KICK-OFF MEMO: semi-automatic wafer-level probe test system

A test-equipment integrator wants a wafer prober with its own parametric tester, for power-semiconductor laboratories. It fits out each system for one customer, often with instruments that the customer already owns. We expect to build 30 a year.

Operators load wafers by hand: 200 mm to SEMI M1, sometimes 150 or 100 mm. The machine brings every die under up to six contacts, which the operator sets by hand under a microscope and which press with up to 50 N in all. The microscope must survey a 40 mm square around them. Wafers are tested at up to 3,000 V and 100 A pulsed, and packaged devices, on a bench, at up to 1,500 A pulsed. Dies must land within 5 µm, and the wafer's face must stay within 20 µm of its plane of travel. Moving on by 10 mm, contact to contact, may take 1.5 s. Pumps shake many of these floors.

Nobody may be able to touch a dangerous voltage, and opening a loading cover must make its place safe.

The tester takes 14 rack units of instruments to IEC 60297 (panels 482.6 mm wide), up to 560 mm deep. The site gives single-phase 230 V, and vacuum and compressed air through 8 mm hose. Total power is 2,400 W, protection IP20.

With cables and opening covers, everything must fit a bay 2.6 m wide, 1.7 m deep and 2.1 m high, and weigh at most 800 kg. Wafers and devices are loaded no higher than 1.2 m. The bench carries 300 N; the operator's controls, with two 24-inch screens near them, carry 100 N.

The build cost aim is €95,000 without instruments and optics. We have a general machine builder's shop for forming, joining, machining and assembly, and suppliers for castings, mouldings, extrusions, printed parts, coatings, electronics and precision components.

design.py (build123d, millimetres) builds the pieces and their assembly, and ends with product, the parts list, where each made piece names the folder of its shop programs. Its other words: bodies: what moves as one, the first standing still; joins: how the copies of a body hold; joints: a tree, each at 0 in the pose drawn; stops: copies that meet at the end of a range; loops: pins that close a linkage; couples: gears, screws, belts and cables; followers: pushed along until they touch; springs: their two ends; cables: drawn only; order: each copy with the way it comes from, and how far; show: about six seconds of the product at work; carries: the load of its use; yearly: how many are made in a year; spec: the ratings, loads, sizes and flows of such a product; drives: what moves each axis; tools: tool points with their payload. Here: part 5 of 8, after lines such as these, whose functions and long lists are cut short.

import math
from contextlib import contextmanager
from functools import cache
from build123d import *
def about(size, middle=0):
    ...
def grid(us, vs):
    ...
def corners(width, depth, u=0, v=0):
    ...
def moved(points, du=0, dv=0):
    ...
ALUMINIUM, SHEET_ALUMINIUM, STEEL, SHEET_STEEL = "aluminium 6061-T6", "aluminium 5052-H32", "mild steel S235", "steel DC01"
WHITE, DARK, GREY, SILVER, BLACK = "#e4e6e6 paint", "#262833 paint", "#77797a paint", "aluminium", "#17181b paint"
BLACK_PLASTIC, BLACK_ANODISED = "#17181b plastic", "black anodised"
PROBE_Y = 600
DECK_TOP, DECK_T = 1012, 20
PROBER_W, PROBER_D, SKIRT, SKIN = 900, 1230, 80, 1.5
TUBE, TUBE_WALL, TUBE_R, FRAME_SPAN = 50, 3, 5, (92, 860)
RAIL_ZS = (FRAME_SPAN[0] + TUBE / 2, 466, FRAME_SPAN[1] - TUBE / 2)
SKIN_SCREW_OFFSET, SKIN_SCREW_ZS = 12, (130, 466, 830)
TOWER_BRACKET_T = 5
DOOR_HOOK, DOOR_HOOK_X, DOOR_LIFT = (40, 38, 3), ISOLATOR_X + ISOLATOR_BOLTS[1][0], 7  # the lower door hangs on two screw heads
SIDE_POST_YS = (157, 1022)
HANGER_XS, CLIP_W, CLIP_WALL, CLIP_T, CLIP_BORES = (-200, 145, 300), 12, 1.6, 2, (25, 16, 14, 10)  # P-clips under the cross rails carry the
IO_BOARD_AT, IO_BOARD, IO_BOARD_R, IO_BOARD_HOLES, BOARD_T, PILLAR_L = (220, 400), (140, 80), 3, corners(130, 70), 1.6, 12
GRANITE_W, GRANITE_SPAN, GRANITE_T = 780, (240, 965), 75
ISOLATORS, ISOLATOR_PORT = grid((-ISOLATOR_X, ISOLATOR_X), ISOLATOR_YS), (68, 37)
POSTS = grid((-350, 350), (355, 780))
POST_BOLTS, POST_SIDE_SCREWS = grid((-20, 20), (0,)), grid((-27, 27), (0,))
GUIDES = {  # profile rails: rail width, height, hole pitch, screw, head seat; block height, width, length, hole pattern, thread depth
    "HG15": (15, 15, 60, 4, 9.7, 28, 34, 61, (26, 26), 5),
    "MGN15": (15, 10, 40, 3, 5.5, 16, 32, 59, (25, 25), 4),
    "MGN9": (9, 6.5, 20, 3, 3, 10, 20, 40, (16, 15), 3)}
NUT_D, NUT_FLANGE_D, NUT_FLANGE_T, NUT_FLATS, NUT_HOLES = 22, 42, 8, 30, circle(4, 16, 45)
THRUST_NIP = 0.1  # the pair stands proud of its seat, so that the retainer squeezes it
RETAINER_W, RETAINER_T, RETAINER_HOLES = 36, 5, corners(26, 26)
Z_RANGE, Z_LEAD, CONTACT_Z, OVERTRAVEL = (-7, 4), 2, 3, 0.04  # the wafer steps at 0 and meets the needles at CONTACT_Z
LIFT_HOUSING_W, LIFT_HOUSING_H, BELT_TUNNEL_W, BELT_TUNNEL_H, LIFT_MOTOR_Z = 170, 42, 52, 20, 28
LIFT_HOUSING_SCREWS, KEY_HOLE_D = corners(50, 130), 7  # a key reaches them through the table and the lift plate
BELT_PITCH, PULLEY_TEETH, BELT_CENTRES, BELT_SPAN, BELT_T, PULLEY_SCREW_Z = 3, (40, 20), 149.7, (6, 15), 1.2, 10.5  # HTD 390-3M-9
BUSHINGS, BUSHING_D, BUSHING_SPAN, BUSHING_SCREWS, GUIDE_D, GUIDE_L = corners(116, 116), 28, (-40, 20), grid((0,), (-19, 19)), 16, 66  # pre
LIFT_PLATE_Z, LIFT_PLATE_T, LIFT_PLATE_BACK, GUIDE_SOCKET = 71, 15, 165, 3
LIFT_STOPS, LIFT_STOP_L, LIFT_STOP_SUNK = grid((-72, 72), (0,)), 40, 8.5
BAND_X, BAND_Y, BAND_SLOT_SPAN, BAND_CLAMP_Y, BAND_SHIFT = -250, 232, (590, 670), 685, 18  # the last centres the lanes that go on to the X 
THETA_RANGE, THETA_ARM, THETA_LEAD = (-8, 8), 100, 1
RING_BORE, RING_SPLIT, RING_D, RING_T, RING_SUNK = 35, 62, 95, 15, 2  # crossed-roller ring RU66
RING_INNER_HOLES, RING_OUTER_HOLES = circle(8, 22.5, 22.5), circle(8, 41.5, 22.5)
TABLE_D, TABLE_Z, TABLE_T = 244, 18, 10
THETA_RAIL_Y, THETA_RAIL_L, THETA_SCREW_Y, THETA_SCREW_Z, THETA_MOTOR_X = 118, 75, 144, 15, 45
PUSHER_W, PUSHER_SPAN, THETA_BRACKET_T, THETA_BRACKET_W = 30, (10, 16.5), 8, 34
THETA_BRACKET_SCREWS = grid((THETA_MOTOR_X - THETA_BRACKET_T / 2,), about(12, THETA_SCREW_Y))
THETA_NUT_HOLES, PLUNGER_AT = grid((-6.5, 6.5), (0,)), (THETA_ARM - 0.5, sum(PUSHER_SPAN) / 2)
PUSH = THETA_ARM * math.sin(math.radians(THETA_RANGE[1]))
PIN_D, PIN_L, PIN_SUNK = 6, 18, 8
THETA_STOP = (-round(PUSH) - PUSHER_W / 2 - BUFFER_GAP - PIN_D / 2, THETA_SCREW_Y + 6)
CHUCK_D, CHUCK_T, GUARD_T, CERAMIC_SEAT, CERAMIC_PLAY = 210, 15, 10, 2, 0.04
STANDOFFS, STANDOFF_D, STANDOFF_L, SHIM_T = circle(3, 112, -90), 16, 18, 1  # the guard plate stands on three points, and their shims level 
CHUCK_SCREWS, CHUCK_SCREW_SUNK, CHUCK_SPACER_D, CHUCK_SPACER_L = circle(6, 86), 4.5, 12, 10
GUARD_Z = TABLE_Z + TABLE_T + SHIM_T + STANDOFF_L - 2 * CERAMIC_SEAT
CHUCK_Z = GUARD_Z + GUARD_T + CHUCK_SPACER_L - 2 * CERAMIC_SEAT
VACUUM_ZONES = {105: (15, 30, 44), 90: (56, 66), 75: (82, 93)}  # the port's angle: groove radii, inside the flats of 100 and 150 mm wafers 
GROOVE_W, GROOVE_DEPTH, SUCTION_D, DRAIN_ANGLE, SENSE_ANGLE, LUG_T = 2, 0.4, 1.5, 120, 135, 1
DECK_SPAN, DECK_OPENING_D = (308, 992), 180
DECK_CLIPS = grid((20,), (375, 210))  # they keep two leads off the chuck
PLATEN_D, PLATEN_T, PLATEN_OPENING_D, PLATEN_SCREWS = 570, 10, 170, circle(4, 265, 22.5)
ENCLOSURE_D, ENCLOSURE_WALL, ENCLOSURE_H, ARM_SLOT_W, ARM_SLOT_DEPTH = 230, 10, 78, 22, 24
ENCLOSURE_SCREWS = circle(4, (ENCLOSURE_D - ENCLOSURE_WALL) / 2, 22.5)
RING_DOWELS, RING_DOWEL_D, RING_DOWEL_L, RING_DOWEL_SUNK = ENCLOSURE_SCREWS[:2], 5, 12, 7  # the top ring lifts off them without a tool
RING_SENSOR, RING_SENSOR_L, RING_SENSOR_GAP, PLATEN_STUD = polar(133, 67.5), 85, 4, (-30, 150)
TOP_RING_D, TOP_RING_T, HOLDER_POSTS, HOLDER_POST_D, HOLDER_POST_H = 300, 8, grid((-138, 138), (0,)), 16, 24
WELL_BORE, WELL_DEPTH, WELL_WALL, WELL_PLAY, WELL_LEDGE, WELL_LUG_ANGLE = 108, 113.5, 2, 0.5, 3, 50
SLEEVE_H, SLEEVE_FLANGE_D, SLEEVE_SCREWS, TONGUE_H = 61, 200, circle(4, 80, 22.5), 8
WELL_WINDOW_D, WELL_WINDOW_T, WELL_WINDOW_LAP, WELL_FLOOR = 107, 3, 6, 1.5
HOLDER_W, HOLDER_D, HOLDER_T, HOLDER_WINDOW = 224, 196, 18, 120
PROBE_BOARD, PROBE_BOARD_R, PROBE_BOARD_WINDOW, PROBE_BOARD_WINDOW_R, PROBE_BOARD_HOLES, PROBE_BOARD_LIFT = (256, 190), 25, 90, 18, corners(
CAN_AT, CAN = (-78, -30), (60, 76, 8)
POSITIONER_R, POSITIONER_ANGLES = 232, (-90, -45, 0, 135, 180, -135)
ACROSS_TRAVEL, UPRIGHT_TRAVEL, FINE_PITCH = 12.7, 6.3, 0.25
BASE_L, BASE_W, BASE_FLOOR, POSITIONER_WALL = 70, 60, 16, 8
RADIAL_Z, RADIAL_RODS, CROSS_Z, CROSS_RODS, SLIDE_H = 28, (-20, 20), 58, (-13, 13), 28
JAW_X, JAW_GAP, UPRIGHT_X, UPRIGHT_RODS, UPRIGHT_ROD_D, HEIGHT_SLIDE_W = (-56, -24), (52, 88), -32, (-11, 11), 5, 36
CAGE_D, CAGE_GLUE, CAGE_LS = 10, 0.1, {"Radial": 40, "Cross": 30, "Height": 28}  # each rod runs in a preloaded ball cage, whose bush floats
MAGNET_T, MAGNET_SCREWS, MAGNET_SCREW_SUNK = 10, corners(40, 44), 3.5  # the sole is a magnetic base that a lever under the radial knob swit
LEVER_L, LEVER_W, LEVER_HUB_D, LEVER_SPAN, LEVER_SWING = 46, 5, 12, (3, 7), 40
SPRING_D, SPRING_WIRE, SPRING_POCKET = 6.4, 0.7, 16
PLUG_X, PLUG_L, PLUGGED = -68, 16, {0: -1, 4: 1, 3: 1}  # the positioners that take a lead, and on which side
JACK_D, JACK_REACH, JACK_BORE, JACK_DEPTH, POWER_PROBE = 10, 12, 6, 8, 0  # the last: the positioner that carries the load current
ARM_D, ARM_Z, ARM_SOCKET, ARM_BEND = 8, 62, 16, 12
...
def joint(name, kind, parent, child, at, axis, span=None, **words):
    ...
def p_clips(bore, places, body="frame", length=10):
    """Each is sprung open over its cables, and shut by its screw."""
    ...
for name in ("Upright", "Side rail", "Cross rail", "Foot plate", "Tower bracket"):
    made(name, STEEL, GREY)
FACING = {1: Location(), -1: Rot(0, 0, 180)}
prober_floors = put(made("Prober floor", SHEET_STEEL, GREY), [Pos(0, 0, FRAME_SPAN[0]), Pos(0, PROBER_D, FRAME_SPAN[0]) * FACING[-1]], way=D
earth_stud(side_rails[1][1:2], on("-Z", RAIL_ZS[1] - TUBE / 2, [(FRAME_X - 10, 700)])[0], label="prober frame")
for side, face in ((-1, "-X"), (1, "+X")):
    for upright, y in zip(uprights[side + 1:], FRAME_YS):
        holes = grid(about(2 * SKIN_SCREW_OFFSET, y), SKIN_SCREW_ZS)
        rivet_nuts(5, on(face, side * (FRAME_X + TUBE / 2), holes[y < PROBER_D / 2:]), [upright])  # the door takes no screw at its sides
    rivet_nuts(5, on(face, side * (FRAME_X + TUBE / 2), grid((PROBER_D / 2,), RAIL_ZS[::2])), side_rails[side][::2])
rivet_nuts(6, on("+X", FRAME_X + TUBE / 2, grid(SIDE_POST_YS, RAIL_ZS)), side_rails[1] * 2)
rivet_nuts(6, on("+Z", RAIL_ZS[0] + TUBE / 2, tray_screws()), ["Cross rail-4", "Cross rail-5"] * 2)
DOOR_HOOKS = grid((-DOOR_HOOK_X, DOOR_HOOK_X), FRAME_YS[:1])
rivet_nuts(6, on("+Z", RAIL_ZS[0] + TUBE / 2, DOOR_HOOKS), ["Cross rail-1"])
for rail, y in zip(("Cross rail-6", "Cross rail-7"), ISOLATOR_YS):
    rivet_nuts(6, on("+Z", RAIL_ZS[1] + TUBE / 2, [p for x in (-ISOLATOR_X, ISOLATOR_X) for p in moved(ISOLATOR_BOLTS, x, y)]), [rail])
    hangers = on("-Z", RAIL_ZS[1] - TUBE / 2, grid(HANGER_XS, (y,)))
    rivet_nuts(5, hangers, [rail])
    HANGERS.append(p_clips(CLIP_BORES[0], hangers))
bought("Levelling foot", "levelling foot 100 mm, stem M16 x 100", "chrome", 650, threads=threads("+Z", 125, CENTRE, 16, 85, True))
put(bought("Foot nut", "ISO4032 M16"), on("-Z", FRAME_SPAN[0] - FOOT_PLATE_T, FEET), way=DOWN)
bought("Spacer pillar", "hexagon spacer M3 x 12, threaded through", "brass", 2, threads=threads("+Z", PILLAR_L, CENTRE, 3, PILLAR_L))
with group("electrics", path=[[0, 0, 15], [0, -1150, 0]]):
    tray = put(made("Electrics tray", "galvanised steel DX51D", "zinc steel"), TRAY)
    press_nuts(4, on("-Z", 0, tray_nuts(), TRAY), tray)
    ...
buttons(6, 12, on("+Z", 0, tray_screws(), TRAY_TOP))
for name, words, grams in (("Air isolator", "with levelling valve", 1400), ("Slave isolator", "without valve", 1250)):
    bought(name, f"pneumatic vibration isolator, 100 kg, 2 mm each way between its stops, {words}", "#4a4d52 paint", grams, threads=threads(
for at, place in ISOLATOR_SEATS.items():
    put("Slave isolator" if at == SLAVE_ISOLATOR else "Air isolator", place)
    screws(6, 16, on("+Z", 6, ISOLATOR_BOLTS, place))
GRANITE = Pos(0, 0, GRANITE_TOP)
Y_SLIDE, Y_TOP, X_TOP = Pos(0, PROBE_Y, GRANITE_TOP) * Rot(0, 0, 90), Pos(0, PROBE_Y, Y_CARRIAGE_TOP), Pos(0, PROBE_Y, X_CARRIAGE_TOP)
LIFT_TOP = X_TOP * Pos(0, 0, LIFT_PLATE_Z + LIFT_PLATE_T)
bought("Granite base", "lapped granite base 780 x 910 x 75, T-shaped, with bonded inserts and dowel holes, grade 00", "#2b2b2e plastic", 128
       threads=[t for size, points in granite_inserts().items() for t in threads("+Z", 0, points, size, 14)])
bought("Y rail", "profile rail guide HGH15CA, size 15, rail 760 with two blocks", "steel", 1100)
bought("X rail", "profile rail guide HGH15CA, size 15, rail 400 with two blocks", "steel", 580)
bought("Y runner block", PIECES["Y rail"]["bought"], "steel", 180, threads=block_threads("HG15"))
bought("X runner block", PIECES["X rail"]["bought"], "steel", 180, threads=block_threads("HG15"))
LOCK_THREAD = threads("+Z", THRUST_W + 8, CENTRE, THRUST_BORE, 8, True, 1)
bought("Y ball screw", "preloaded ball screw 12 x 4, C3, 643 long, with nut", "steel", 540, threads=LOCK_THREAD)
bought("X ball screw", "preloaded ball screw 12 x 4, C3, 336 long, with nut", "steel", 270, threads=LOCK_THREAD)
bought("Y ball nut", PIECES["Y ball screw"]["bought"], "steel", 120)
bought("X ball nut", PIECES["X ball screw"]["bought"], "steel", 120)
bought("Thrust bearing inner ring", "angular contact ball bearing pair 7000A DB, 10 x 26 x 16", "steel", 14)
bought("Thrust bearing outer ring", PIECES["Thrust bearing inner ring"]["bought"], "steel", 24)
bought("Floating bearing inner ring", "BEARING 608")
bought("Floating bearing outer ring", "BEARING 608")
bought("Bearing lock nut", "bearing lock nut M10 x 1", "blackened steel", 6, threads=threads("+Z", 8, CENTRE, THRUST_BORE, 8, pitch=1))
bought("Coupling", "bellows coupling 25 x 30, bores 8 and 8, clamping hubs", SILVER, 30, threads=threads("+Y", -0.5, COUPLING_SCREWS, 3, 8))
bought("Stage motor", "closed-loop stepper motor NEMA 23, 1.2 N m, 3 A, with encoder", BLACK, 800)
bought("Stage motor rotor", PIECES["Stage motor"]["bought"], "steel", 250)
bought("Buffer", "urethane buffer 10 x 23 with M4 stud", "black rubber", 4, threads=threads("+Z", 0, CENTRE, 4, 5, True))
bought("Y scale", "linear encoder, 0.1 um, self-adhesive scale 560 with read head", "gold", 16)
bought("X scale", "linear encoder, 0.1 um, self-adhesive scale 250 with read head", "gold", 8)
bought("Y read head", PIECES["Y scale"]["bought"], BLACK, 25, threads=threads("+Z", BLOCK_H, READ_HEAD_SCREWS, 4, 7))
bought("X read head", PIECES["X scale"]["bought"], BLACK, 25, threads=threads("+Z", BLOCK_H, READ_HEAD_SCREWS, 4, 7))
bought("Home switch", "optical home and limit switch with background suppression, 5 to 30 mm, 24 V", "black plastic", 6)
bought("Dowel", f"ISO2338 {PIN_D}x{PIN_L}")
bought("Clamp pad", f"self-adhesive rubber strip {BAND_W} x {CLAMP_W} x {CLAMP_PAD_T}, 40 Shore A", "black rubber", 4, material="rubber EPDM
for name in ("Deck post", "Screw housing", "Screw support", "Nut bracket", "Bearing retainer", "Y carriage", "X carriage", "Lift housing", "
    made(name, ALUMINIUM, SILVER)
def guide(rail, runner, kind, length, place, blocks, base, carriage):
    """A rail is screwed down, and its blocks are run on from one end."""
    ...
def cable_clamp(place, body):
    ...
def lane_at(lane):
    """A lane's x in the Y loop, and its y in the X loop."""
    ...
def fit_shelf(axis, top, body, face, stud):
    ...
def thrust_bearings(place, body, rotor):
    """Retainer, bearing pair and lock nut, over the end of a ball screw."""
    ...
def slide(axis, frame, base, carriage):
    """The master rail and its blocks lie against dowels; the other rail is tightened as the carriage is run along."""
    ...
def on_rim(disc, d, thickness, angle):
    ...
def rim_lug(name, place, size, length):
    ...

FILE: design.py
with group("stage"):
    put("Granite base", GRANITE)
    cable_clamp(GRANITE * Pos(BAND_X, BAND_CLAMP_Y, 0), "frame")
    slide("Y", Y_SLIDE, "frame", "Y carriage")
    fit_shelf("Y", Y_TOP, "Y carriage", "+Z", (-150, 150))
    slide("X", Y_TOP, "Y carriage", "X carriage")

    bought("Z ball screw", "preloaded ball screw 12 x 2, C3, 92 long, with nut", "steel", 65, threads=LOCK_THREAD)
    bought("Z ball nut", PIECES["Z ball screw"]["bought"], "steel", 100, threads=threads("+Z", 0, NUT_HOLES, 4, NUT_FLANGE_T))
    bought("Lift motor", "closed-loop stepper motor NEMA 17, 0.5 N m, 2 A, with multi-turn absolute encoder and 0.5 N m power-off brake", BLACK, 560, threads=threads("+Z", 0, motor_holes(42), 3, 4.5))
    bought("Lift motor rotor", PIECES["Lift motor"]["bought"], "steel", 130)
    bought("Screw pulley", "toothed pulley HTD 3M, 40 teeth, bore 8", SILVER, 42, threads=threads("-Y", -18, [(0, PULLEY_SCREW_Z)], 3, 14))
    bought("Motor pulley", "toothed pulley HTD 3M, 20 teeth, bore 5", SILVER, 10, threads=threads("-Y", -9, [(0, PULLEY_SCREW_Z)], 3, 6.5))
    bought("Lift belt", "toothed belt HTD 390-3M-9, 3 mm pitch", "black rubber", 9, material="rubber CR")
    bought("Ball bushing", "preloaded ball-cage guide: flanged bush 28 x 60, and shaft 16 x 66 with one end tapped M6", "steel", 190)
    bought("Guide shaft", PIECES["Ball bushing"]["bought"], "steel", 100, threads=threads("+Z", 0, CENTRE, 6, 14))
    bought("Lift stop", "shoulder screw ISO 7379 8 x 40, M6", "blackened steel", 22, threads=threads("+Z", 0, CENTRE, 6, 11, True))
    with group("lift drive"):
        shoulder, motor = on("-Z", LIFT_HOUSING_H + THRUST_NIP, frame=X_TOP)[0], on("-Z", LIFT_MOTOR_Z, [(-BELT_CENTRES, 0)], X_TOP)[0] * Rot(0, 0, -90)
        put("Z ball screw", shoulder, "Z screw")
        thrust_bearings(shoulder, "X carriage", "Z screw")
        put("Lift housing", X_TOP, "X carriage", DOWN)
        buttons(4, 12, on("-Z", -RETAINER_T, RETAINER_HOLES, shoulder), "X carriage")
        put("Z ball nut", X_TOP * Pos(0, 0, LIFT_PLATE_Z), "lift")
        step(copies("Lift motor", motor, "X carriage") + copies("Lift motor rotor", motor, "Z rotor"))
        insert(bought("Motor washer", "wide steel washer 3.2 x 12 x 1", "zinc steel", 0.8), on("+Z", LIFT_MOTOR_Z - BELT_TUNNEL_H, motor_holes(42), motor), "X carriage", 30)
        screws(3, 12, on("+Z", LIFT_MOTOR_Z - BELT_TUNNEL_H + 1, motor_holes(42), motor), "X carriage")
        for pulley, x, shaft_d, body in (("Screw pulley", 0, 8, "Z screw"), ("Motor pulley", -BELT_CENTRES, 5, "Z rotor")):
            put(pulley, X_TOP * Pos(x, 0, 0), body, DOWN)
            screws(3, 5, on("-Y", -shaft_d / 2 - 5, [(x, PULLEY_SCREW_Z)], X_TOP), body, "ISO4026")
        put("Lift belt", X_TOP, "X carriage", DOWN, in_place="wound")  # it is endless, and is slipped over the flanges with the motor slid in
        for place in on("+Z", LIFT_HOUSING_H, BUSHINGS, X_TOP):
            step(copies("Ball bushing", place, "X carriage") + copies("Guide shaft", place * Pos(0, 0, LIFT_PLATE_Z + GUIDE_SOCKET - LIFT_HOUSING_H), "lift"))
            screws(4, 14, on("+Z", 6, BUSHING_SCREWS, place), "X carriage")
    screws(6, 45, on("+Z", LIFT_HOUSING_H - 7, LIFT_HOUSING_SCREWS, X_TOP), "X carriage")

    bought("Theta rail", "miniature profile rail guide MGN9H, size 9, rail 75 with one block", "steel", 28)
    bought("Theta runner block", PIECES["Theta rail"]["bought"], "steel", 26, threads=block_threads("MGN9"))
    bought("Theta motor", "stepper motor NEMA 11, 0.1 N m, 1 A, with multi-turn absolute encoder, lead screw Tr5 x 1 and anti-backlash nut", BLACK, 140, threads=threads("+Z", 0, motor_holes(28), 2.5, 4.5))
    bought("Theta lead screw", PIECES["Theta motor"]["bought"], "steel", 45)
    bought("Theta nut", PIECES["Theta motor"]["bought"], "brass", 8)
    with group("lift plate"):
        put("Lift plate", LIFT_TOP, "lift")
        rail, motor = LIFT_TOP * Pos(0, THETA_RAIL_Y, 0), on("-X", THETA_MOTOR_X, [(THETA_SCREW_Y, THETA_SCREW_Z)], LIFT_TOP)[0]
        nut = on("+X", PUSHER_W / 2, [(THETA_SCREW_Y, THETA_SCREW_Z)], LIFT_TOP)[0]
        guide("Theta rail", "Theta runner block", "MGN9", THETA_RAIL_L, rail, [rail], "lift", "theta pusher")
        with group("theta drive"):
            put("Theta motor bracket", LIFT_TOP * Pos(THETA_MOTOR_X, THETA_SCREW_Y, 0), "lift")
            step(copies("Theta motor", motor, "lift") + copies("Theta lead screw", motor, "theta screw"), RIGHT)
            screws(2.5, 12, on("+Z", THETA_BRACKET_T, motor_holes(28), motor), "lift")
            with group("theta pusher", LEFT):
                put("Theta pusher", LIFT_TOP * Pos(0, THETA_SCREW_Y, 0), "theta pusher")
                put("Theta nut", nut, "theta pusher", RIGHT)
                screws(2.5, 8, on("+Z", 3, THETA_NUT_HOLES, nut), "theta pusher")
        screws(3, 6, on("+Z", PUSHER_SPAN[1] - 3.2, corners(*GUIDES["MGN9"][8]), rail), "theta pusher")
        screws(2.5, 20, on("-Z", -LIFT_PLATE_T, THETA_BRACKET_SCREWS, LIFT_TOP), "lift")
        join(put("Dowel", LIFT_TOP * Pos(*THETA_STOP, -PIN_SUNK), "lift"), ["Lift plate-1"], "press")
    screws(6, 16, on("+Z", -6.5, BUSHINGS, LIFT_TOP), "lift")
    screws(4, 16, on("+Z", -7, NUT_HOLES, LIFT_TOP), "lift")
    put("Lift stop", on("+Z", LIFT_HOUSING_H, LIFT_STOPS, X_TOP), "X carriage")
    fit_shelf("X", LIFT_TOP, "lift", "-Z", (10, lane_at(6)[1]))

    bought("Theta outer ring", "sealed crossed roller bearing RU66, 35 x 95 x 15", "steel", 400)
    bought("Theta inner ring", PIECES["Theta outer ring"]["bought"], "steel", 220, threads=threads("+Z", RING_T, RING_INNER_HOLES, 4, RING_T))
    ring = LIFT_TOP * Pos(0, 0, -RING_SUNK)
    step(copies("Theta outer ring", ring, "lift") + copies("Theta inner ring", ring, "chuck"))
    screws(4, 20, on("+Z", RING_T - 4.4, RING_OUTER_HOLES, ring), "lift")
    table, guard, chuck = (LIFT_TOP * Pos(0, 0, z) for z in (TABLE_Z, GUARD_Z, CHUCK_Z))
    put("Theta table", table, "chuck")
    screws(4, 16, on("+Z", TABLE_T - 5, RING_INNER_HOLES, table), "chuck")
    join(put("Dowel", table * Pos(0, THETA_ARM, TABLE_T - PIN_L), "chuck"), ["Theta table-1"], "press")
    bought("Spring plunger", "ball spring plunger M4 x 9, 9 to 14 N", "stainless steel", 0.6, threads=threads("+Z", 9.6, CENTRE, 4, 8.6, True))
    insert("Spring plunger", on("+X", PIN_D / 2, [PLUNGER_AT], LIFT_TOP), "theta pusher", 18)  # it holds the pin against the fork's far cheek
    TABLE_EARTH = rim_lug(bought("Earth lug", "crimp ring terminal M4, 2.5 mm2", "tin", 1), on_rim(table, TABLE_D, TABLE_T, DRAIN_ANGLE), 4, 8)
    put(bought("Levelling shim", "ground steel shim 6.4 x 15 x 1, in steps of 0.005", "steel", 1.1), on("+Z", TABLE_T - CERAMIC_SEAT, STANDOFFS, table), "chuck")  # chosen to bring the chuck parallel to the travel within 0.015
    put(bought("Standoff", "alumina spacer 6.4 x 16 x 18, ground all over", "white plastic", 12, material="ceramic"), on("+Z", TABLE_T - CERAMIC_SEAT + SHIM_T, STANDOFFS, table), "chuck")
    with group("chuck"):
        put(made("Chuck top", ALUMINIUM, "gold"), chuck, "chuck")
        put(bought("Chuck spacer", "alumina spacer 4.3 x 12 x 10, ground as a set of six", "white plastic", 4, material="ceramic"), on("-Z", CERAMIC_SEAT, CHUCK_SCREWS, chuck), "chuck", DOWN)
        put(made("Guard plate", ALUMINIUM, SILVER), guard, "chuck", DOWN)
        bought("Insulating screw", "PEEK socket cap screw M4 x 20", "#c9b79c plastic", 0.5, threads=threads("+Z", 0, CENTRE, 4, 20, True))
        insert("Insulating screw", on("-Z", CHUCK_SCREW_SUNK, CHUCK_SCREWS, guard), "chuck")
        bought("Hose nipple", "barbed hose nipple M6 with pre-sealed thread, for 5 x 3 hose", "brass", 2, threads=threads("+Z", 0, CENTRE, 6, 5, True))
        CHUCK_PORTS = [on_rim(chuck, CHUCK_D, CHUCK_T, angle) for angle in VACUUM_ZONES]
        insert("Hose nipple", CHUCK_PORTS, "chuck")
        DRAIN = rim_lug(bought("Drain lug", "crimp ring terminal M4, 6 mm2", "tin", 1), on_rim(chuck, CHUCK_D, CHUCK_T, DRAIN_ANGLE), 4, 8)
        SENSE = rim_lug(bought("Sense lug", "crimp ring terminal M4, 1 mm2", "tin", 0.6), on_rim(chuck, CHUCK_D, CHUCK_T, SENSE_ANGLE), 4, 8)
        GUARD = rim_lug(bought("Guard lug", "crimp ring terminal M3, 1 mm2", "tin", 0.5), on_rim(guard, TABLE_D, GUARD_T, DRAIN_ANGLE), 3, 6)
    bought("Standoff screw", "PEEK socket cap screw M6 x 35", "#c9b79c plastic", 1.8, threads=threads("+Z", 0, CENTRE, 6, 35, True))
    insert("Standoff screw", on("+Z", GUARD_T, STANDOFFS, guard), "chuck")  # with no metal here, the guard has 15 mm of creepage over alumina for its 3 kV
    join(put(bought("Wafer", "200 mm silicon wafer", "#55607a paint", 53, material="glass", prop=True), chuck * Pos(0, 0, CHUCK_T), "chuck"), ["Chuck top-1"], "rests")
    put("Deck post", on("+Z", 0, POSTS, GRANITE))
    screws(8, 80, on("-Z", 11 - GRANITE_T, [p for at in POSTS for p in moved(POST_BOLTS, *at)], GRANITE))

joint("chuck z", "slide", "X carriage", "lift", point_of(X_TOP, (*BUSHINGS[0], 35)), UP, Z_RANGE)
joint("chuck z screw", "hinge", "X carriage", "Z screw", point_of(X_TOP, (0, 0, 34)), UP)
joint("chuck z rotor", "hinge", "X carriage", "Z rotor", point_of(X_TOP, (-BELT_CENTRES, 0, LIFT_MOTOR_Z)), UP)
joint("theta", "hinge", "lift", "chuck", point_of(LIFT_TOP, (0, 0, 5)), UP, THETA_RANGE)
joint("theta pusher", "slide", "lift", "theta pusher", point_of(LIFT_TOP, (0, THETA_RAIL_Y, 5)), LEFT, (-round(PUSH), round(PUSH)))
joint("theta screw", "hinge", "lift", "theta screw", point_of(LIFT_TOP, (THETA_MOTOR_X, THETA_SCREW_Y, THETA_SCREW_Z)), LEFT)
COUPLES += [{"follows": "chuck z screw", "drive": "chuck z", "ratio": -360 / Z_LEAD, "between": ["Z ball screw-1", "Z ball nut-1"], "unit": True},
            {"follows": "chuck z rotor", "drive": "chuck z screw", "between": ["Motor pulley-1", "Screw pulley-1"], "belt": "Lift belt-1"},
            {"follows": "theta screw", "drive": "theta pusher", "ratio": -360 / THETA_LEAD, "between": ["Theta lead screw-1", "Theta nut-1"], "unit": True}]
LOOPS.append({"between": ["theta pusher", "chuck"], "type": "slot", "at": point_of(LIFT_TOP, (0, THETA_ARM, 13)), "axis": list(UP), "along": list(BACK)})
DRIVES += [{"joint": "chuck z", "by": ["Lift motor-1", "Lift motor rotor-1"], "rated": 1100, "peak": 2200, "speed": 10, "brake": True},
           {"joint": "theta", "by": ["Theta motor-1", "Theta lead screw-1"], "rated": 9, "peak": 18, "speed": 5}]

# ---- Panel fittings: each goes in from outside and takes a nut behind
for size in PANEL_NUTS:
    bought(f"Panel nut M{size}", f"thin panel nut M{size} x 1", "nickel", size / 4, threads=threads("+Z", 3, CENTRE, size, 3, pitch=1))


def fitting(name, what, finish, grams, size):
    return bought(name, what, finish, grams, threads=threads("+Z", 0, CENTRE, size, 14, True, 1))


def panel_mount(name, places, size, grip, body="frame"):
    names = insert(name, places, body, 50)
    insert(f"Panel nut M{size}", [place * Pos(0, 0, -grip - 3) for place in places], body, 45 if any(word in name.lower() for word in ("stop", "sensor", "inlet", "switch")) else 32, DOWN)
    return names


def fit_fans(places):
    for place in places:
        insert("Fan", [place * Pos(0, 0, -SKIN - 25)], way=DOWN)
        buttons(4, 35, on("+Z", 0, FAN_HOLES, place))
        insert(bought("Fan nut", "ISO10511 M4"), on("-Z", -SKIN - 25, FAN_HOLES, place), travel=15)


fitting("Computer button", "push button 22 mm, two make contacts, 24 V 1 A", "#8d8f92 paint", 30, 22)
fitting("Power button", "illuminated push button 22 mm, green, two make contacts, 24 V 1 A", "#5f9a7a paint", 30, 22)
fitting("Stop button", "emergency stop button 22 mm, two break contacts, 24 V 2 A", "#d8231c plastic", 60, 22)
fitting("Interlock sensor", "RFID-coded safety sensor M12, two channels, 8 mm, 24 V", "nickel", 25, 12)
fitting("Interlock actuator", "coded actuator M12 for an RFID safety sensor", BLACK_PLASTIC, 4, 12)
bought("Ring sensor", "RFID-coded safety sensor M12 x 85, two channels, 8 mm, 24 V", "nickel", 45, threads=threads("+Z", 30, CENTRE, 12, 30, True, 1))
fitting("Main switch", "lockable rotary isolator, 22 mm mounting, 2 poles, 250 V 20 A", "#d8231c plastic", 110, 22)
fitting("Mains inlet", "locking mains inlet 250 V 16 A", BLACK_PLASTIC, 30, 22)
fitting("Link socket", "keyed circular panel socket M16, for Ethernet, or for interlock and sense lines", "nickel", 20, 16)
fitting("Triaxial socket", "high-voltage triaxial panel socket M16, 3 kV, 100 A pulsed", "nickel", 25, 16)
fitting("Hose port", "bulkhead push-in reducer, 8 mm hose outside and 6 mm inside", "nickel", 25, 16)
bought("Fan", "fan 120 x 25, 24 V 3 W", BLACK_PLASTIC, 160)
bought("Rubber pad", "FOOT 10x3")

# ---- Deck, with platen and bridge legs
screws(10, 80, on("+Z", -12, ISOLATORS, GRANITE))
DECK, PLATEN_TOP = Pos(0, PROBE_Y, DECK_TOP), Pos(0, PROBE_Y, DECK_TOP + PLATEN_T)
with group("deck"):
    earth_stud(put(made("Deck", ALUMINIUM, "#6f7172 paint"), DECK), on("-Z", DECK_TOP - DECK_T, [(300, DECK_SPAN[1] - 25)])[0])
    with group("platen"):
        earth_stud(put(made("Platen", STEEL, "chrome"), DECK), on("-Z", 0, [PLATEN_STUD], DECK)[0])
        enclosure = put(made("Probe enclosure", ALUMINIUM, BLACK_ANODISED), PLATEN_TOP)  # its ends are bare, so it and the ring lie on the platen's earth
        screws(4, 16, on("-Z", 0, ENCLOSURE_SCREWS, DECK))
        join(put(bought("Ring dowel", f"ISO2338 {RING_DOWEL_D}x{RING_DOWEL_L}"), on("+Z", ENCLOSURE_H - RING_DOWEL_SUNK, RING_DOWELS, PLATEN_TOP)), enclosure, "press")
        RING_SENSOR_TAIL = PLATEN_TOP * Pos(*RING_SENSOR, ENCLOSURE_H - RING_SENSOR_GAP - RING_SENSOR_L)
        put("Ring sensor", RING_SENSOR_TAIL)
        put("Panel nut M12", PLATEN_TOP * Pos(*RING_SENSOR, 0))
    screws(5, 20, on("-Z", 8 - DECK_T, PLATEN_SCREWS, DECK))
    put(made("Bridge leg", ALUMINIUM, DARK), on("+Z", DECK_TOP, grid(LEG_XS, (BRIDGE_Y,))))
    screws(8, 25, on("-Z", DECK_TOP - DECK_T + 9, leg_bolts(BRIDGE_Y)))
    DECK_RINGS = p_clips(CLIP_BORES[3], on("-Z", -DECK_T, DECK_CLIPS, DECK))
screws(10, 25, on("+Z", DECK_TOP - 10.5, POSTS))
screws(5, 25, on("+Z", DECK_TOP - 5.5, [p for at in POSTS for p in moved(POST_SIDE_SCREWS, *at)]))

# ---- Positioners: each slide runs on two preloaded ball guides, between a fine screw and a return spring
for name in ("Positioner base", "Radial slide", "Cross slide", "Height slide"):
    made(name, ALUMINIUM, SILVER)
bought("Probe arm", "coaxial probe arm 3 kV, 100 A pulsed: double-insulated core in an 8 mm steel sheath, shrouded jacks, collet 2 mm", "stainless steel", 62,
       threads=threads("-Z", COLLET_Z + COLLET_SPAN[0], [(ARM_DROP_X, 0)], 3, 5))  # the sheath lies on the platen's earth, through the springs' bare seats and the magnetic base
for name in KNOB_DS:
    made(f"{name} knob", ALUMINIUM, BLACK_ANODISED)
for name in ("Return spring", "Height spring"):
    made(name, "stainless steel 304", "stainless steel")
for name, shaft, grams in (("Radial", f"6 x {BASE_L}", 15), ("Cross", f"6 x {BASE_W}", 13), ("Height", f"{UPRIGHT_ROD_D} x 50", 8)):
    bought(f"{name} rod", f"preloaded miniature ball-cage guide: shaft {shaft}, bush {CAGE_D} x {CAGE_LS[name]}", "steel", grams)
    bought(f"{name} cage", PIECES[f"{name} rod"]["bought"], "steel", 0.3 * CAGE_LS[name])
bought("Fine screw", "fine adjustment screw M6 x 0.25 x 35, ball tip", "stainless steel", 7, threads=threads("+Z", 22, CENTRE, 6, 20, True, FINE_PITCH))
bought("Short fine screw", "fine adjustment screw M6 x 0.25 x 30, ball tip", "stainless steel", 6, threads=threads("+Z", 16, CENTRE, 6, 14, True, FINE_PITCH))
bought("Screw bush", "phosphor bronze bush 8 x 8, matched to a fine adjustment screw M6 x 0.25", "brass", 1.5, threads=threads("+Z", POSITIONER_WALL, CENTRE, 6, POSITIONER_WALL, pitch=FINE_PITCH))
bought("Magnetic base", "switchable permanent magnet base 70 x 60 x 10, 150 N, with on and off lever", "nickel", 250, material="steel", threads=threads("+Z", MAGNET_T, MAGNET_SCREWS, 3, 7))
bought("Magnet lever", PIECES["Magnetic base"]["bought"], "nickel", 10, material="steel")
bought("Needle", "tungsten probe needle, shank 2 mm, bent 18 degrees, 3 A, for gate and sense", "steel")
bought("Power probe", "high-current probe with eight tungsten fingers, shank 2 mm, 100 A pulsed", "steel")
bought("Lead plug", "shrouded high-voltage spring plug, 5 kV, 100 A pulsed", BLACK_PLASTIC, 4, material="brass")

def hand_slide(label, kind, holder, holder_body, body, place, tip, travel, spring, spring_seat, rods, middle, entry):
    """One axis of a positioner. tip: where the screw meets the slide, with z toward the knob; middle: of the slide, along its rods."""
    outward, length = way_of(tip), fine_screw_length(travel)
    with group(f"{label} slide", entry):
        slider = put(f"{kind} slide", place, body)
        join(insert(f"{kind} cage", [rod_at * Pos(0, 0, middle - CAGE_LS[kind] / 2) for rod_at in rods], body, 50, DOWN), slider, "glue")
        coil = put(spring, spring_seat, holder_body, way_of(tip, DOWN))
    join(insert(f"{kind} rod", rods, holder_body), holder, "glue")  # the rods go through while the cages' glue is wet, and so line them up
    join(insert("Screw bush", [tip * Pos(0, 0, travel / 2)], holder_body, 15), holder, "glue")
    screw = insert("Fine screw" if travel == ACROSS_TRAVEL else "Short fine screw", [tip], f"{label} knob")
    knob = tip * Pos(0, 0, length - KNOB_T)
    insert(f"{kind} knob", [knob], f"{label} knob")
    insert(bought("Set screw M3x5", "ISO4026 M3x5"), on("+X", 8, [(0, KNOB_T / 2)], knob), f"{label} knob", KNOB_DS[kind] / 2)
    turns = (-360 * travel / 2 / FINE_PITCH, 360 * (travel / 2 + POSITIONER_WALL) / FINE_PITCH)
    joint(f"{label} knob", "screw", holder_body, f"{label} knob", point_of(tip, (0, 0, travel / 2 + 4)), outward, turns, pitch=FINE_PITCH, comes_out=True)
    joint(label, "slide", holder_body, body, point_of(tip), outward, about(travel))
    FOLLOWERS.append({"joint": label, "between": slider + screw, "toward": 1})
    SPRINGS.append({"copy": coil[0], "from": [holder_body, point_of(spring_seat)], "to": [body, point_of(spring_seat, (0, 0, SPRING_POCKET + travel / 2))]})
    return slider


POSITIONERS = [PLATEN_TOP * Rot(0, 0, angle) * Pos(POSITIONER_R, 0, 0) for angle in POSITIONER_ANGLES]
for number, at in enumerate(POSITIONERS, 1):
    radial, cross, height = (f"probe {number} {word}" for word in ("radial", "cross", "height"))
    with group(f"positioner {number}", UP, 160):
        magnet = step(copies("Magnetic base", at) + copies("Magnet lever", at * Rot(0, 0, -LEVER_SWING / 2), f"probe {number} magnet"))
        base = put("Positioner base", at)
        screws(3, 8, on("+Z", BASE_FLOOR - MAGNET_SCREW_SUNK, MAGNET_SCREWS, at))
        first = hand_slide(radial, "Radial", base, "frame", radial, at, on("+X", RADIAL_HALF, [(0, RADIAL_Z)], at)[0], ACROSS_TRAVEL, "Return spring",
                           on("+X", POSITIONER_WALL - BASE_L / 2, [(0, RADIAL_Z)], at)[0], on("+X", -BASE_L / 2, grid(RADIAL_RODS, (RADIAL_Z,)), at), BASE_L / 2, UP)
        second = hand_slide(cross, "Cross", first, radial, cross, at, on("-Y", -CROSS_HALF, [(0, CROSS_Z)], at)[0], ACROSS_TRAVEL, "Return spring",
                            on("-Y", BASE_W / 2 - POSITIONER_WALL, [(0, CROSS_Z)], at)[0], on("-Y", BASE_W / 2, grid(CROSS_RODS, (CROSS_Z,)), at), BASE_W / 2, UP)
        hand_slide(height, "Height", second, cross, height, at, on("+Z", HEIGHT_SPAN[1], [(UPRIGHT_X, 0)], at)[0], UPRIGHT_TRAVEL, "Height spring",
                   on("+Z", JAW_GAP[0], [(UPRIGHT_X, 0)], at)[0], on("+Z", sum(JAW_GAP) / 2 - 25, grid((UPRIGHT_X,), UPRIGHT_RODS), at), 25, way_of(at, LEFT))
        arm = put("Probe arm", at, height, way_of(at, LEFT))
        screws(4, 16, on("+Z", ARM_Z + ARM_D / 2 + 16, [(JAW_X[0] + ARM_SOCKET / 2, 0)], at), height, "ISO4026")
        put("Power probe" if number - 1 == POWER_PROBE else "Needle", at * Pos(NEEDLE_TIP_R - POSITIONER_R, 0, COLLET_Z - NEEDLE_RISE), height, way_of(at, LEFT), 30)
        screws(3, 5, on("-Z", COLLET_Z + COLLET_SPAN[0], [(ARM_DROP_X, 0)], at), height, "ISO4026")
        if side := PLUGGED.get(number - 1):
            join(insert("Lead plug", on("+Y" if side > 0 else "-Y", side * JACK_REACH, [(PLUG_X, ARM_Z)], at), height, 12), arm, "press")  # its pin is sprung
    join(magnet[:1], ["Platen-1"], "magnet")
    joint(f"probe {number} magnet", "hinge", "frame", f"probe {number} magnet", point_of(at, (0, 0, sum(LEVER_SPAN) / 2)), UP, (0, LEVER_SWING), holds_by=magnet)

RING_TOP = PLATEN_TOP * Pos(0, 0, ENCLOSURE_H + TOP_RING_T)
HOLDER_TOP = RING_TOP * Pos(0, 0, HOLDER_POST_H + HOLDER_T)
with group("top ring", UP, 160):
    lid = PLATEN_TOP * Pos(0, 0, ENCLOSURE_H)
    sleeve = put(made("Well sleeve", "PA12", BLACK_PLASTIC), lid)
    with group("well cup", UP, 140):
        cup = put(made("Well cup", "PA12", BLACK_PLASTIC), lid)
        join(put(bought("Well window", "optical window 107 x 3, anti-reflection coated", "clear", 68, material="glass"), lid * Pos(0, 0, WELL_FLOOR - WELL_DEPTH)), cup, "glue")
    join(cup, sleeve, "rests")
    ring = put(made("Top ring", ALUMINIUM, SILVER), lid)
    screws(3, 10, on("-Z", -WELL_LEDGE, SLEEVE_SCREWS, lid))
    panel_mount("Interlock actuator", on("-Z", 0, [RING_SENSOR], lid), 12, TOP_RING_T)
join(ring, enclosure, "rests")
put(made("Holder post", ALUMINIUM, SILVER), on("+Z", 0, HOLDER_POSTS, RING_TOP))
put(made("Board holder", ALUMINIUM, SILVER), RING_TOP * Pos(0, 0, HOLDER_POST_H))
put(bought("Thumb screw", "knurled thumb screw M6 x 50", "blackened steel", 45, threads=threads("+Z", -32, CENTRE, 6, 18, True)), on("+Z", 0, HOLDER_POSTS, HOLDER_TOP))
put(bought("Board spacer", "nylon spacer 3.2 x 6 x 4", "white plastic", 0.1), on("+Z", 0, PROBE_BOARD_HOLES, HOLDER_TOP))
with group("probe board"):
    board = put(made("Probe board", "FR4", "green"), HOLDER_TOP * Pos(0, 0, PROBE_BOARD_LIFT))
    join(put(bought("Screening can", "brass screening can 60 x 76 x 8, black with a tinned rim", BLACK, 22, material="brass"), HOLDER_TOP * Pos(*CAN_AT, PROBE_BOARD_LIFT + BOARD_T)), board, "solder")
screws(3, 12, on("+Z", PROBE_BOARD_LIFT + BOARD_T, PROBE_BOARD_HOLES, HOLDER_TOP))

# ---- Bridge and microscope
SCOPE_FRAMES = {"X": Pos(0, BRIDGE_Y, BEAM_TOP), "Y": Pos(0, SCOPE_Y_MIDDLE, BEAM_TOP + SCOPE_RISE) * Rot(0, 0, 90), "Z": Plane((0, COLUMN_Y, FOCUS_Z), UP, FRONT).location}
SCOPE = Pos(0, PROBE_Y, FOCUS_Z)
for name in ("Scope saddle", "Scope arm", "Scope gusset", "Scope column", "Focus carriage", "Scope motor bracket"):
    made(name, ALUMINIUM, BLACK_ANODISED)
bought("Short scope rail", "miniature profile rail guide MGN15H, size 15", "steel", 160)
bought("Long scope rail", PIECES["Short scope rail"]["bought"], "steel", 200)
bought("Focus rail", PIECES["Short scope rail"]["bought"], "steel", 260)
bought("Scope runner block", PIECES["Short scope rail"]["bought"], "steel", 92, threads=block_threads("MGN15"))
for kind, length, grams in (("Scope", SCOPE_SLIDES["X"]["screw"], 110), ("Focus", SCOPE_SLIDES["Z"]["screw"], 160)):
    bought(f"{kind} motor", f"stepper motor NEMA 17, 0.4 N m, 1.7 A, with multi-turn absolute encoder, lead screw Tr8 x 1 x {length} and anti-backlash nut", BLACK, 290, threads=threads("+Z", 0, motor_holes(42), 3, 4.5))
    bought(f"{kind} lead screw", PIECES[f"{kind} motor"]["bought"], "steel", grams)
    bought(f"{kind} nut", PIECES[f"{kind} motor"]["bought"], "brass", 14)
made("Drive guard", "PA12", BLACK_PLASTIC)


def scope_slide(axis, base, bed, plate, fit_out=None):
    s, frame, holes = SCOPE_SLIDES[axis], SCOPE_FRAMES[axis], scope_slide_holes(axis)
    body, name, forward, kind = f"scope {axis}", f"microscope {axis.lower()}", way_of(frame, RIGHT), "Focus" if axis == "Z" else "Scope"
    nut_at, motor_at = on("+X", s["nut"], [(0, SCOPE_SCREW_Z)], frame)[0], on("-X", s["motor"], [(0, SCOPE_SCREW_Z)], frame)[0] * Rot(0, 0, s["turn"])
    for y in about(s["gauge"]):
        guide({"X": "Short scope rail", "Y": "Long scope rail", "Z": "Focus rail"}[axis], "Scope runner block", "MGN15", s["rail"], frame * Pos(s["middle"], y, 0), [frame * Pos(x, y, 0) for x in s["blocks"]], base, body)
    join(insert("Dowel", on("+Z", -PIN_SUNK, scope_stop(axis), frame), base, 25), [f"{bed}-1"], "press")
    with group(plate, way_of(frame)):
        put(plate, frame, body)
        nut = put(f"{kind} nut", nut_at, body, forward)
        screws(3, 10, on("+Z", 3.5, SCOPE_NUT_HOLES, nut_at), body)
        if axis != "Z":  # the focus drive lies under the cover
            put("Drive guard", frame * Pos(s["nut"], 0, 0), body, forward)
            buttons(4, 10, on("+X", s["nut"] + 3, DRIVE_GUARD_SCREWS, frame), body)
        if fit_out:
            fit_out(body)
    screws(3, 20, on("+Z", SCOPE_RISE - SCOPE_SCREW_SUNK, scope_block_screws(axis), frame), body)
    with group(f"{name} motor", forward, s["screw"] + 20):
        put("Scope motor bracket", frame * Pos(s["motor"], 0, 0), base)
        stator, screw = copies(f"{kind} motor", motor_at, base), copies(f"{kind} lead screw", motor_at, f"{body} screw")
        step(stator + screw, forward, s["screw"] + 20)
        screws(3, 10, on("+Z", SCOPE_BRACKET_T - 3.5, motor_holes(42), motor_at), base)
    screws(4, 20, on("+Z", SCOPE_BRACKET_EAR, holes[4], frame), base)
    joint(name, "slide", base, body, point_of(frame, (0, s["gauge"] / 2, 8)), forward, s["span"])
    joint(f"{name} screw", "hinge", base, f"{body} screw", point_of(motor_at), forward)
    COUPLES.append({"follows": f"{name} screw", "drive": name, "ratio": -360 / SCOPE_LEAD, "between": screw + nut, "unit": True})
    DRIVES.append({"joint": name, "by": stator + screw, "rated": 250, "peak": 500, "speed": 10})  # what it can do: the driver caps it at 60 N


def fit_gusset(body):
    put("Scope gusset", Pos(0, COLUMN_Y + COLUMN_T, ARM_TOP), body)
    screws(5, 25, on("-Z", ARM_TOP - SCOPE_PLATE_T + 10, [(0, COLUMN_Y + COLUMN_T + s) for s in GUSSET_SCREWS]), body)


def fit_microscope(body):
    bought("Microscope", "video microscope unit, 1x tube lens, coaxial lamp port, C-mount", "#d5d6d8 paint", 1500, threads=threads("+Y", SCOPE_BACK, SCOPE_MOUNT, 4, 9) + threads("-Z", OBJECTIVE_SEAT, CENTRE, 26, 7, pitch=0.706)
           + threads("-X", -SCOPE_BODY_W / 2, [(0, LAMP_Z)], 20, 8, pitch=1) + threads("+Z", CAMERA_SEAT + 4, CENTRE, 25.4, 4, True, 0.794))
    put("Microscope", SCOPE, body, FRONT)
    screws(4, 25, on("+Y", SCOPE_BACK + SCOPE_PLATE_T - 6, SCOPE_MOUNT, SCOPE), body)
    put(bought("Camera", "C-mount camera, 5 megapixels, USB 3, 3 W", "#2f4f7f paint", 90, threads=threads("-Z", 0, CENTRE, 25.4, 6, pitch=0.794)), SCOPE * Pos(0, 0, CAMERA_SEAT), body)
    put(bought("Lamp", "LED spot illuminator 24 V 3 W", BLACK, 60, threads=threads("+Z", 0, CENTRE, 20, 6, True, 1)), on("-X", -SCOPE_BODY_W / 2, [(0, LAMP_Z)], SCOPE), body, LEFT)
    put(bought("Objective", "plan apochromat objective 5x, working distance 34", "#3b3233 paint", 230, threads=threads("+Z", 5, CENTRE, 26, 5, True, 0.706)), SCOPE * Pos(0, 0, OBJECTIVE_SEAT), body, DOWN)


with group("bridge", UP, 200):
    put(made("Bridge beam", ALUMINIUM, DARK), SCOPE_FRAMES["X"])
    scope_slide("X", "frame", "Bridge beam", "Scope saddle")
    scope_slide("Y", "scope X", "Scope saddle", "Scope arm", fit_gusset)
    put("Scope column", SCOPE_FRAMES["Z"], "scope Y", FRONT)
    screws(6, 25, on("-Y", COLUMN_Y + 7, grid(COLUMN_BOLTS, (ARM_TOP - SCOPE_PLATE_T / 2,))), "scope Y")
    screws(5, 25, on("-Y", COLUMN_Y + 6, [(0, ARM_TOP + s) for s in GUSSET_SCREWS]), "scope Y")
    scope_slide("Z", "scope Y", "Scope column", "Focus carriage", fit_microscope)
    beam_back, side = BRIDGE_Y + BRIDGE_D / 2, -FOCUS_CARRIAGE_W / 2 - LEAD_BRACKET_T
    put(made("Cable mast", STEEL, DARK), Pos(0, beam_back, 0), way=BACK)
    buttons(5, 14, on("+Y", beam_back + MAST_T, MAST_SCREWS))
    put(made("Lead bracket", STEEL, DARK), Pos(-FOCUS_CARRIAGE_W / 2, 0, 0), "scope Z", LEFT)
    buttons(4, 12, on("-X", side, LEAD_BRACKET_SCREWS), "scope Z")
    BEAM_RING, = p_clips(CLIP_BORES[1], on("+Y", beam_back, [BEAM_CLIP]))
    MAST_RINGS = p_clips(CLIP_BORES[2], on("+Y", beam_back + MAST_T, MAST_CLIPS), length=6)
    ARM_RING, COLUMN_BACK_RING = p_clips(CLIP_BORES[2], on("+Z", ARM_TOP, [ARM_CLIP]) + on("+Y", COLUMN_Y + COLUMN_T, [COLUMN_BACK_CLIP]), "scope Y")
    COLUMN_FRONT_RING, = p_clips(CLIP_BORES[3], on("-Y", COLUMN_Y, [COLUMN_FRONT_CLIP]), "scope Y")
    FOCUS_RING, = p_clips(CLIP_BORES[3], on("-X", side, [LEAD_BRACKET_CLIP]), "scope Z", 6)
screws(8, 50, on("+Z", -18, leg_bolts(), SCOPE_FRAMES["X"]))
join(put(made("Beam cover", SHEET_STEEL, "#55565a paint"), SCOPE_FRAMES["X"] * Pos(sum(BEAM_COVER_X) / 2, 0, 0)), ["Bridge beam-1"], "glue")  # on removable tape
with group("microscope cover", FRONT, 220):
    wrap = put(made("Scope cover", SHEET_STEEL, WHITE), Pos(0, COVER_FRONT, COVER_SPAN[0]), "scope Y")
    join(put(made("Scope cover top", SHEET_STEEL, WHITE), Pos(0, COVER_FRONT, COVER_SPAN[1]), "scope Y"), wrap, "weld")
for side in ("-X", "+X"):
    buttons(4, 8, on(side, sum(WAYS[side]) * COVER_W / 2, grid((COLUMN_Y + COLUMN_T / 2,), COVER_SCREW_ZS)), "scope Y")

# ---- Prober skins
for name in ("Lower door", "Front panel", "Left panel", "Right panel", "Rear panel", "Rear cover"):
    made(name, SHEET_STEEL, "#8f9192 paint" if name == "Rear cover" else WHITE)
for name in ("Oval strip", "Front band", "Side band", "Post band"):
    made(name, SHEET_STEEL, "#33343f paint")
for name in ("Shoulder trim", "Hinge block", "Hinge cap"):
    made(name, ALUMINIUM, {"Hinge block": "#55565a paint", "Hinge cap": BLACK_ANODISED}.get(name, DARK))
SIDES = {-1: "-X", 1: "+X"}


def side_screws(points, half=PROBER_W / 2, length=10, frame=Location()):
    for side, face in SIDES.items():
        buttons(5, length, on(face, side * half, points, frame))


FLAP = Pos(0, *FLAP_AXIS)
HINGE = "concealed torque hinge 4 N m with stop at 100 degrees, "
bought("Left hinge base", HINGE + "left hand", "zinc steel", 90)
bought("Left hinge leaf", HINGE + "left hand", "zinc steel", 120)
bought("Right hinge base", HINGE + "right hand", "zinc steel", 90)
bought("Right hinge leaf", HINGE + "right hand", "zinc steel", 120)
for side, word in ((-1, "Left"), (1, "Right")):
    with group(f"{word.lower()} side", WAYS[SIDES[side]], 260):
        panel = put(f"{word} panel", Pos(side * PROBER_W / 2, 0, 0))
        bracket = Pos(side * (PROBER_W / 2 - SKIN), SHOULDER_BRACKET_Y, FRAME_SPAN[1]) * FACING[side]
        join(put(made("Shoulder bracket", STEEL, WHITE), bracket, way=DOWN), panel, "weld")
        earth_stud(panel, on(SIDES[-side], side * (PROBER_W / 2 - SKIN), [(760, 400)])[0])
        put("Hinge block", SHOULDER * Pos(side * HINGE_BLOCK_SCREWS[0][0], 0, 0), way=way_of(SHOULDER))
        step(copies(f"{word} hinge base", FLAP) + copies(f"{word} hinge leaf", FLAP, "flap"), DOWN, 80)
        screws(4, 12, on("-Z", -SKIN - HINGE_LEAF_T, [(side * x, y) for x, y in HINGE_BLOCK_SCREWS], SHOULDER))
side_screws(SIDE_SCREWS)
put("Post band", Pos(PROBER_W / 2, 0, 0), way=RIGHT)
put("Side band", Pos(-PROBER_W / 2 - SKIN, 0, 0), way=LEFT)
side_screws(grid(SIDE_SCREW_YS, (BAND_Z,)), PROBER_W / 2 + SKIN)
with group("flap", way_of(FLAP_TOP), 300):
    earth_stud(put(made("Loading flap", SHEET_ALUMINIUM, WHITE), FLAP, "flap"), on("-Z", -FLAP_T, [(270, -115)], FLAP * FLAP_TOP)[0], "flap")
    panel_mount("Interlock actuator", on("-Z", FLAP_BOTTOM, [SILL_SENSOR]), 12, FLAP_T, "flap")
for side in SIDES:
    put("Hinge cap", FLAP * FLAP_TOP * Pos(side * sum(HINGE_CAP_X) / 2, 0, 0), "flap", way_of(FLAP_TOP))
    screws(4, 12, on("-Z", -FLAP_T - HINGE_LEAF_T, [(side * x, y) for x, y in HINGE_CAP_SCREWS], FLAP * FLAP_TOP), "flap")
joint("flap", "hinge", "frame", "flap", (FLAP_W / 2, *FLAP_AXIS), LEFT, (0, FLAP_OPEN), holds_by=["Right hinge base-1", "Right hinge leaf-1"])
STOPS.append({"joint": "flap", "at": 0, "between": ["Loading flap-1", "Rubber pad-1"]})

with group("front panel", FRONT):
    panel = put("Front panel", Location())
    earth_stud(panel, on("+Y", SKIN, [(200, 560)])[0])
    press_nuts(3, on("+Y", SKIN, BAND_SCREWS), panel)
    for side in SIDES:
        put("Shoulder trim", Pos(side * sum(TRIM_SPAN) / 2, 0, FRONT_TOP))
        screws(5, 10, on("-Z", FRONT_TOP - SKIN, [(side * x, y) for x, y in TRIM_SCREWS]))
    for name, at in zip(("Computer button", "Power button"), START_BUTTONS):
        panel_mount(name, on("-Y", 0, [at]), 22, SKIN)
    insert(bought("Stop guard", "guard ring for a 22 mm stop button", "#5a5654 paint", 20), on("-Y", 0, [STOP_BUTTON]))
    panel_mount("Stop button", on("-Y", -1.5, [STOP_BUTTON]), 22, SKIN + 1.5)
    panel_mount("Interlock sensor", on("+Z", SILL_Z, [SILL_SENSOR]), 12, SKIN)
    join(put("Rubber pad", on("-Z", SILL_Z, SILL_PADS)), panel, "glue")
side_screws(grid((RETURN_SCREW_Y,), SKIN_SCREW_ZS[1:]))
screws(6, 16, on("+Z", RAIL_ZS[0] + TUBE / 2, DOOR_HOOKS))
with group("lower door", path=[[0, 0, DOOR_LIFT], [0, -120, 0]]):
    door = put("Lower door", Location())
    join(put(made("Door hook", STEEL, WHITE), [Pos(x, SKIN, RAIL_ZS[0] + TUBE / 2) for x, _ in DOOR_HOOKS], way=BACK), door, "weld")
    earth_stud(door, on("+Y", SKIN, [(330, 400)])[0])
    join(put("Oval strip", Location(), way=FRONT) + put("Front band", Location(), way=FRONT), door, "glue")
    join(insert(bought("Flush pull", "snap-in flush pull 68 x 20", BLACK_PLASTIC, 9, material="ABS"), on("-Y", -OVAL_T, PULLS)), door, "snap")
buttons(3, 6, on("-Y", -SKIN, BAND_SCREWS))

TOWER = Pos(*TOWER_AT, DECK_TOP)
TOWER_TOP = TOWER * Pos(0, 0, TOWER_POST_H)
bought("Tower stem", "signal tower 24 V 3 W, red, amber and green, on a 200 mm stem", "#c9cacb plastic", 250)
bought("Green lens", PIECES["Tower stem"]["bought"], "#10f010 plastic", 70)
bought("Amber lens", PIECES["Tower stem"]["bought"], "#ffa010 plastic", 70)
bought("Red lens", PIECES["Tower stem"]["bought"], "#f50c0c plastic", 70)
bought("Tower cap", PIECES["Tower stem"]["bought"], "#c9cacb plastic", 12)

with group("rear cover"):
    with group("tower"):
        post = put(made("Tower post", STEEL, "#c4c5c5 paint"), TOWER)
        made("Tower plate", STEEL, "#c4c5c5 paint")
        join(put("Tower plate", TOWER, way=DOWN) + put("Tower plate", TOWER_TOP * Pos(0, 0, -TOWER_PLATE_T)), post, "weld")
        bought("Tower liner", "cable bush for a 14 mm hole, 13 long", "black rubber", 1, material="rubber")
        join(put("Tower liner", on("-Z", TOWER_PLATE_T, CENTRE, TOWER), way=DOWN) + put("Tower liner", on("-Z", 0, CENTRE, TOWER_TOP)), ["Tower plate-1", "Tower plate-2"], "press")
        rivet_nuts(5, on("+Y", TOWER_POST_W / 2, TAB_SCREWS, TOWER), post)
        put(made("Cable tab", STEEL, "#9a9b9c paint"), TOWER * Pos(0, TOWER_POST_W / 2, 0), way=BACK)
        buttons(5, 10, on("+Y", TOWER_POST_W / 2 + TAB_T, TAB_SCREWS, TOWER))
        step([c for name in ("Tower stem", "Green lens", "Amber lens", "Red lens") for c in copies(name, TOWER_TOP)] + copies("Tower cap", TOWER_TOP * Pos(0, 0, TOWER_LEVELS[-1])))
        buttons(5, 10, on("+Z", 4, TOWER_SCREWS, TOWER_TOP))
    cover = put("Rear cover", Pos(0, 0, DECK_TOP), way=DOWN)
    earth_stud(cover, on("-Z", DECK_TOP - REAR_COVER_T, [(200, 1100)])[0])
    press_nuts(5, [p for side, face in SIDES.items() for p in on(face, side * (SKIN + REAR_COVER_T - PROBER_W / 2), REAR_COVER_SCREWS)], cover)
    join(put(bought("Grommet", "split grommet for a 40 mm hole in 2 mm sheet", "black rubber", 5, material="rubber"), on("+Z", DECK_TOP, [SCOPE_CABLE_AT])), cover, "snap")
side_screws(REAR_COVER_SCREWS, length=8)
put(bought("Button screw M5x12", "ISO7380 M5x12"), on("-Z", -REAR_COVER_T - TOWER_BRACKET_T, TOWER_SCREWS, TOWER), path=[[0, 0, -25], [90, 0, 0], [0, 150, 0]])
with group("rear panel", BACK):
    earth_stud(put("Rear panel", Pos(0, PROBER_D, 0)), on("-Y", PROBER_D - SKIN, [(120, 440)])[0])
    fit_fans(on("+Y", PROBER_D, PROBER_FANS))
    panel_mount("Mains inlet", on("+Y", PROBER_D, [MAINS_INLET]), 22, SKIN)
    panel_mount("Main switch", on("+Y", PROBER_D, [MAIN_SWITCH]), 22, SKIN)
    panel_mount("Triaxial socket", on("+Y", PROBER_D, CHUCK_SOCKETS), 16, SKIN)
    panel_mount("Link socket", on("+Y", PROBER_D, LINK_SOCKETS), 16, SKIN)
    panel_mount("Hose port", on("+Y", PROBER_D, AIR_PORTS), 16, SKIN)
side_screws(grid((PROBER_D - RETURN_SCREW_Y,), SKIN_SCREW_ZS))

# ---- Side posts, monitors and console
bought("Panel grommet", "open grommet for a 26 mm hole in 1.5 mm sheet", "#c9cbca rubber", 3, material="rubber")
join(insert("Panel grommet", on("+X", PROBER_W / 2, [(SIDE_POST_YS[0], POST_CABLE_Z)]), travel=8), ["Right panel-1"], "snap")
bought("Monitor grommet", "split grommet for a 40 mm hole in 1.5 mm sheet", "#c9cbca rubber", 5, material="rubber")
join(insert("Monitor grommet", on("+X", PROBER_W / 2, [MONITOR_CABLE_AT]), travel=8), ["Right panel-1"], "snap")
bought("Post liner", "cable bush for a 22 mm hole, 16 long", "black rubber", 2, material="rubber")
bought("Post plug", "ribbed plug for 60 x 40 x 3 tube", "black rubber", 25, material="rubber")
for name in ("Side post", "Post cap"):
    made(name, STEEL, WHITE)
for number, y in enumerate(SIDE_POST_YS, 1):
    post_at = Pos(SIDE_POST_X, y, SKIRT)
    put(bought("Post washer", "thick steel washer 6.4 x 17 x 2.5", "zinc steel", 3.8), on("+X", PROBER_W / 2, grid((y,), RAIL_ZS)), way=RIGHT)
    with group(f"side post {number}", RIGHT):
        join(put("Side post", post_at), put("Post cap", Pos(SIDE_POST_X + POST_CAP_X, y, SIDE_POST_TOP)), "weld")
        join(put("Post plug", post_at, way=DOWN), [f"Side post-{number}"], "press")
    insert(bought("Cap screw M6x20", "ISO4762 M6x20"), on("+X", SIDE_POST_X - SIDE_POST_W / 2 + POST_WALL, grid((y,), RAIL_ZS)), travel=90)
    put(made("Post cover", SHEET_STEEL, WHITE), post_at, way=RIGHT)
    buttons(3, 6, on("-Y", y - SIDE_POST_D / 2 - SKIN, grid((SIDE_POST_X,), POST_COVER_ZS)))
join(put("Post liner", Pos(*CONSOLE_POST, SIDE_POST_TOP)), ["Post cap-1"], "press")
with group("pole"):
    join(put(made("Pole foot", "stainless steel 304", "stainless steel"), Pos(*POLE_AT, POLE_BASE - POST_CAP_T)), put(made("Monitor pole", "stainless steel 304", "stainless steel"), Pos(*POLE_AT, POLE_BASE)), "weld")
screws(6, 14, on("+Z", POLE_BASE, moved(POST_CAP_SCREWS, *POLE_AT)))
bought("Monitor", "24 inch monitor 230 V 25 W, VESA 100", "#3a3a46 plastic", 3200, threads=threads("+Y", 40, VESA, 4, 10))
bought("Monitor screen", PIECES["Monitor"]["bought"], "#4a4c4b paint", 900)
bought("Monitor arm", "pole-mounted monitor arm with cable hoops, VESA 100, 8 kg", "#b4b5b8 paint", 1500, threads=threads("+Y", POLE_FROM_MONITOR[1] + 25, [(POLE_FROM_MONITOR[0], -ARM_DROP)], 8, 9))
MONITORS = [Pos(*MONITOR_AT, z) * Rot(0, 0, MONITOR_YAW) for z in MONITOR_ZS]
for place in MONITORS:
    put("Monitor arm", place, travel=480)
    screws(8, 10, on("+Y", POLE_FROM_MONITOR[1] + POLE_D / 2 + 10, [(POLE_FROM_MONITOR[0], -ARM_DROP)], place), standard="ISO4026")
for place in MONITORS:
    step(copies("Monitor", place) + copies("Monitor screen", place), way_of(place, FRONT))
    screws(4, 12, on("+Y", 44, VESA, place))
join(put(bought("Pole plug", "ribbed plug for 32 x 2 tube", "#b4b5b8 rubber", 10, material="rubber"), Pos(*POLE_AT, POLE_TOP)), ["Monitor pole-1"], "press")

CONSOLE_TOP = Pos(*CONSOLE_AT, POLE_BASE + CONSOLE_T)
STRIP_TOP = CONSOLE_TOP * Pos(0, STRIP_Y, STRIP_H)
put(made("Console arm", STEEL, "#3b3d44 paint"), Pos(0, 0, POLE_BASE - POST_CAP_T))
screws(6, 14, on("+Z", POLE_BASE, moved(POST_CAP_SCREWS, *CONSOLE_POST)))
fitting("Blue button", "push button 16 mm, blue, 24 V 1 A", "#3548c8 plastic", 8, 16)
fitting("Red button", "push button 16 mm, red, 24 V 1 A", "#c02848 plastic", 8, 16)
with group("console"):
    put(made("Button strip", ALUMINIUM, DARK), CONSOLE_TOP * Pos(0, STRIP_Y, 0))
    for name, at in zip(("Blue button", "Red button"), STRIP_BUTTONS):
        panel_mount(name, on("+Z", 0, [at], STRIP_TOP), 16, 3)
    put(bought("Joystick", "two-axis Hall joystick, USB 5 V", BLACK_PLASTIC, 90, threads=threads("+Z", -3, JOYSTICK_SCREWS, 3, 8)), STRIP_TOP * Pos(*JOYSTICK_AT, 0), way=DOWN)
    buttons(3, 8, on("+Z", 0, moved(JOYSTICK_SCREWS, *JOYSTICK_AT), STRIP_TOP))
    tray = put(made("Console tray", ALUMINIUM, DARK), Pos(*CONSOLE_AT, POLE_BASE), way=DOWN)
    buttons(4, 20, on("-Z", -CONSOLE_T, moved(STRIP_SCREWS, 0, STRIP_Y), CONSOLE_TOP))
buttons(5, 14, on("-Z", POLE_BASE - POST_CAP_T, CONSOLE_ARM_SCREWS))
join(put(bought("Keyboard", "compact wireless keyboard", "#2b2d38 plastic", 450), CONSOLE_TOP * Pos(*KEYBOARD_AT, 0)), tray, "rests")
join(put(bought("Mouse", "wireless mouse", "#2b2d38 plastic", 90), CONSOLE_TOP * Pos(*MOUSE_AT, 0)), tray, "rests")

# ---- Tester frame, MIG welded, with casters and instruments
TESTER = Pos(TESTER_X, 0, 0)
for name in ("Rack upright", "Rack side rail", "Rack cross rail", "Rack post", "Module runner", "Caster plate", "Panel lug"):
    made(name, STEEL, GREY)
RACK_LEVELS = (RACK_SPAN[0] + RACK_TUBE / 2, RACK_SPAN[1] - RACK_TUBE / 2)
WORKTOP = TESTER * Pos(0, 0, WORKTOP_Z)
FIXTURE = WORKTOP * Pos(HOOD_X, 0, 0)
PAD_TOP = FIXTURE * Pos(0, 0, FIXTURE_H + PAD_TAPE_T + PAD_T)
TEST_BOARD_TOP = PAD_TOP * Pos(*TEST_BOARD_AT, PILLAR_L + BOARD_T)
HOOD_PIN = FIXTURE * Pos(0, *HOOD_AXIS)
HOOD = HOOD_PIN * Rot(-HOOD_OPEN, 0, 0)
fitting("Red lamp", "panel lamp 10 mm, red, 24 V", "#c8283c plastic", 5, 10)
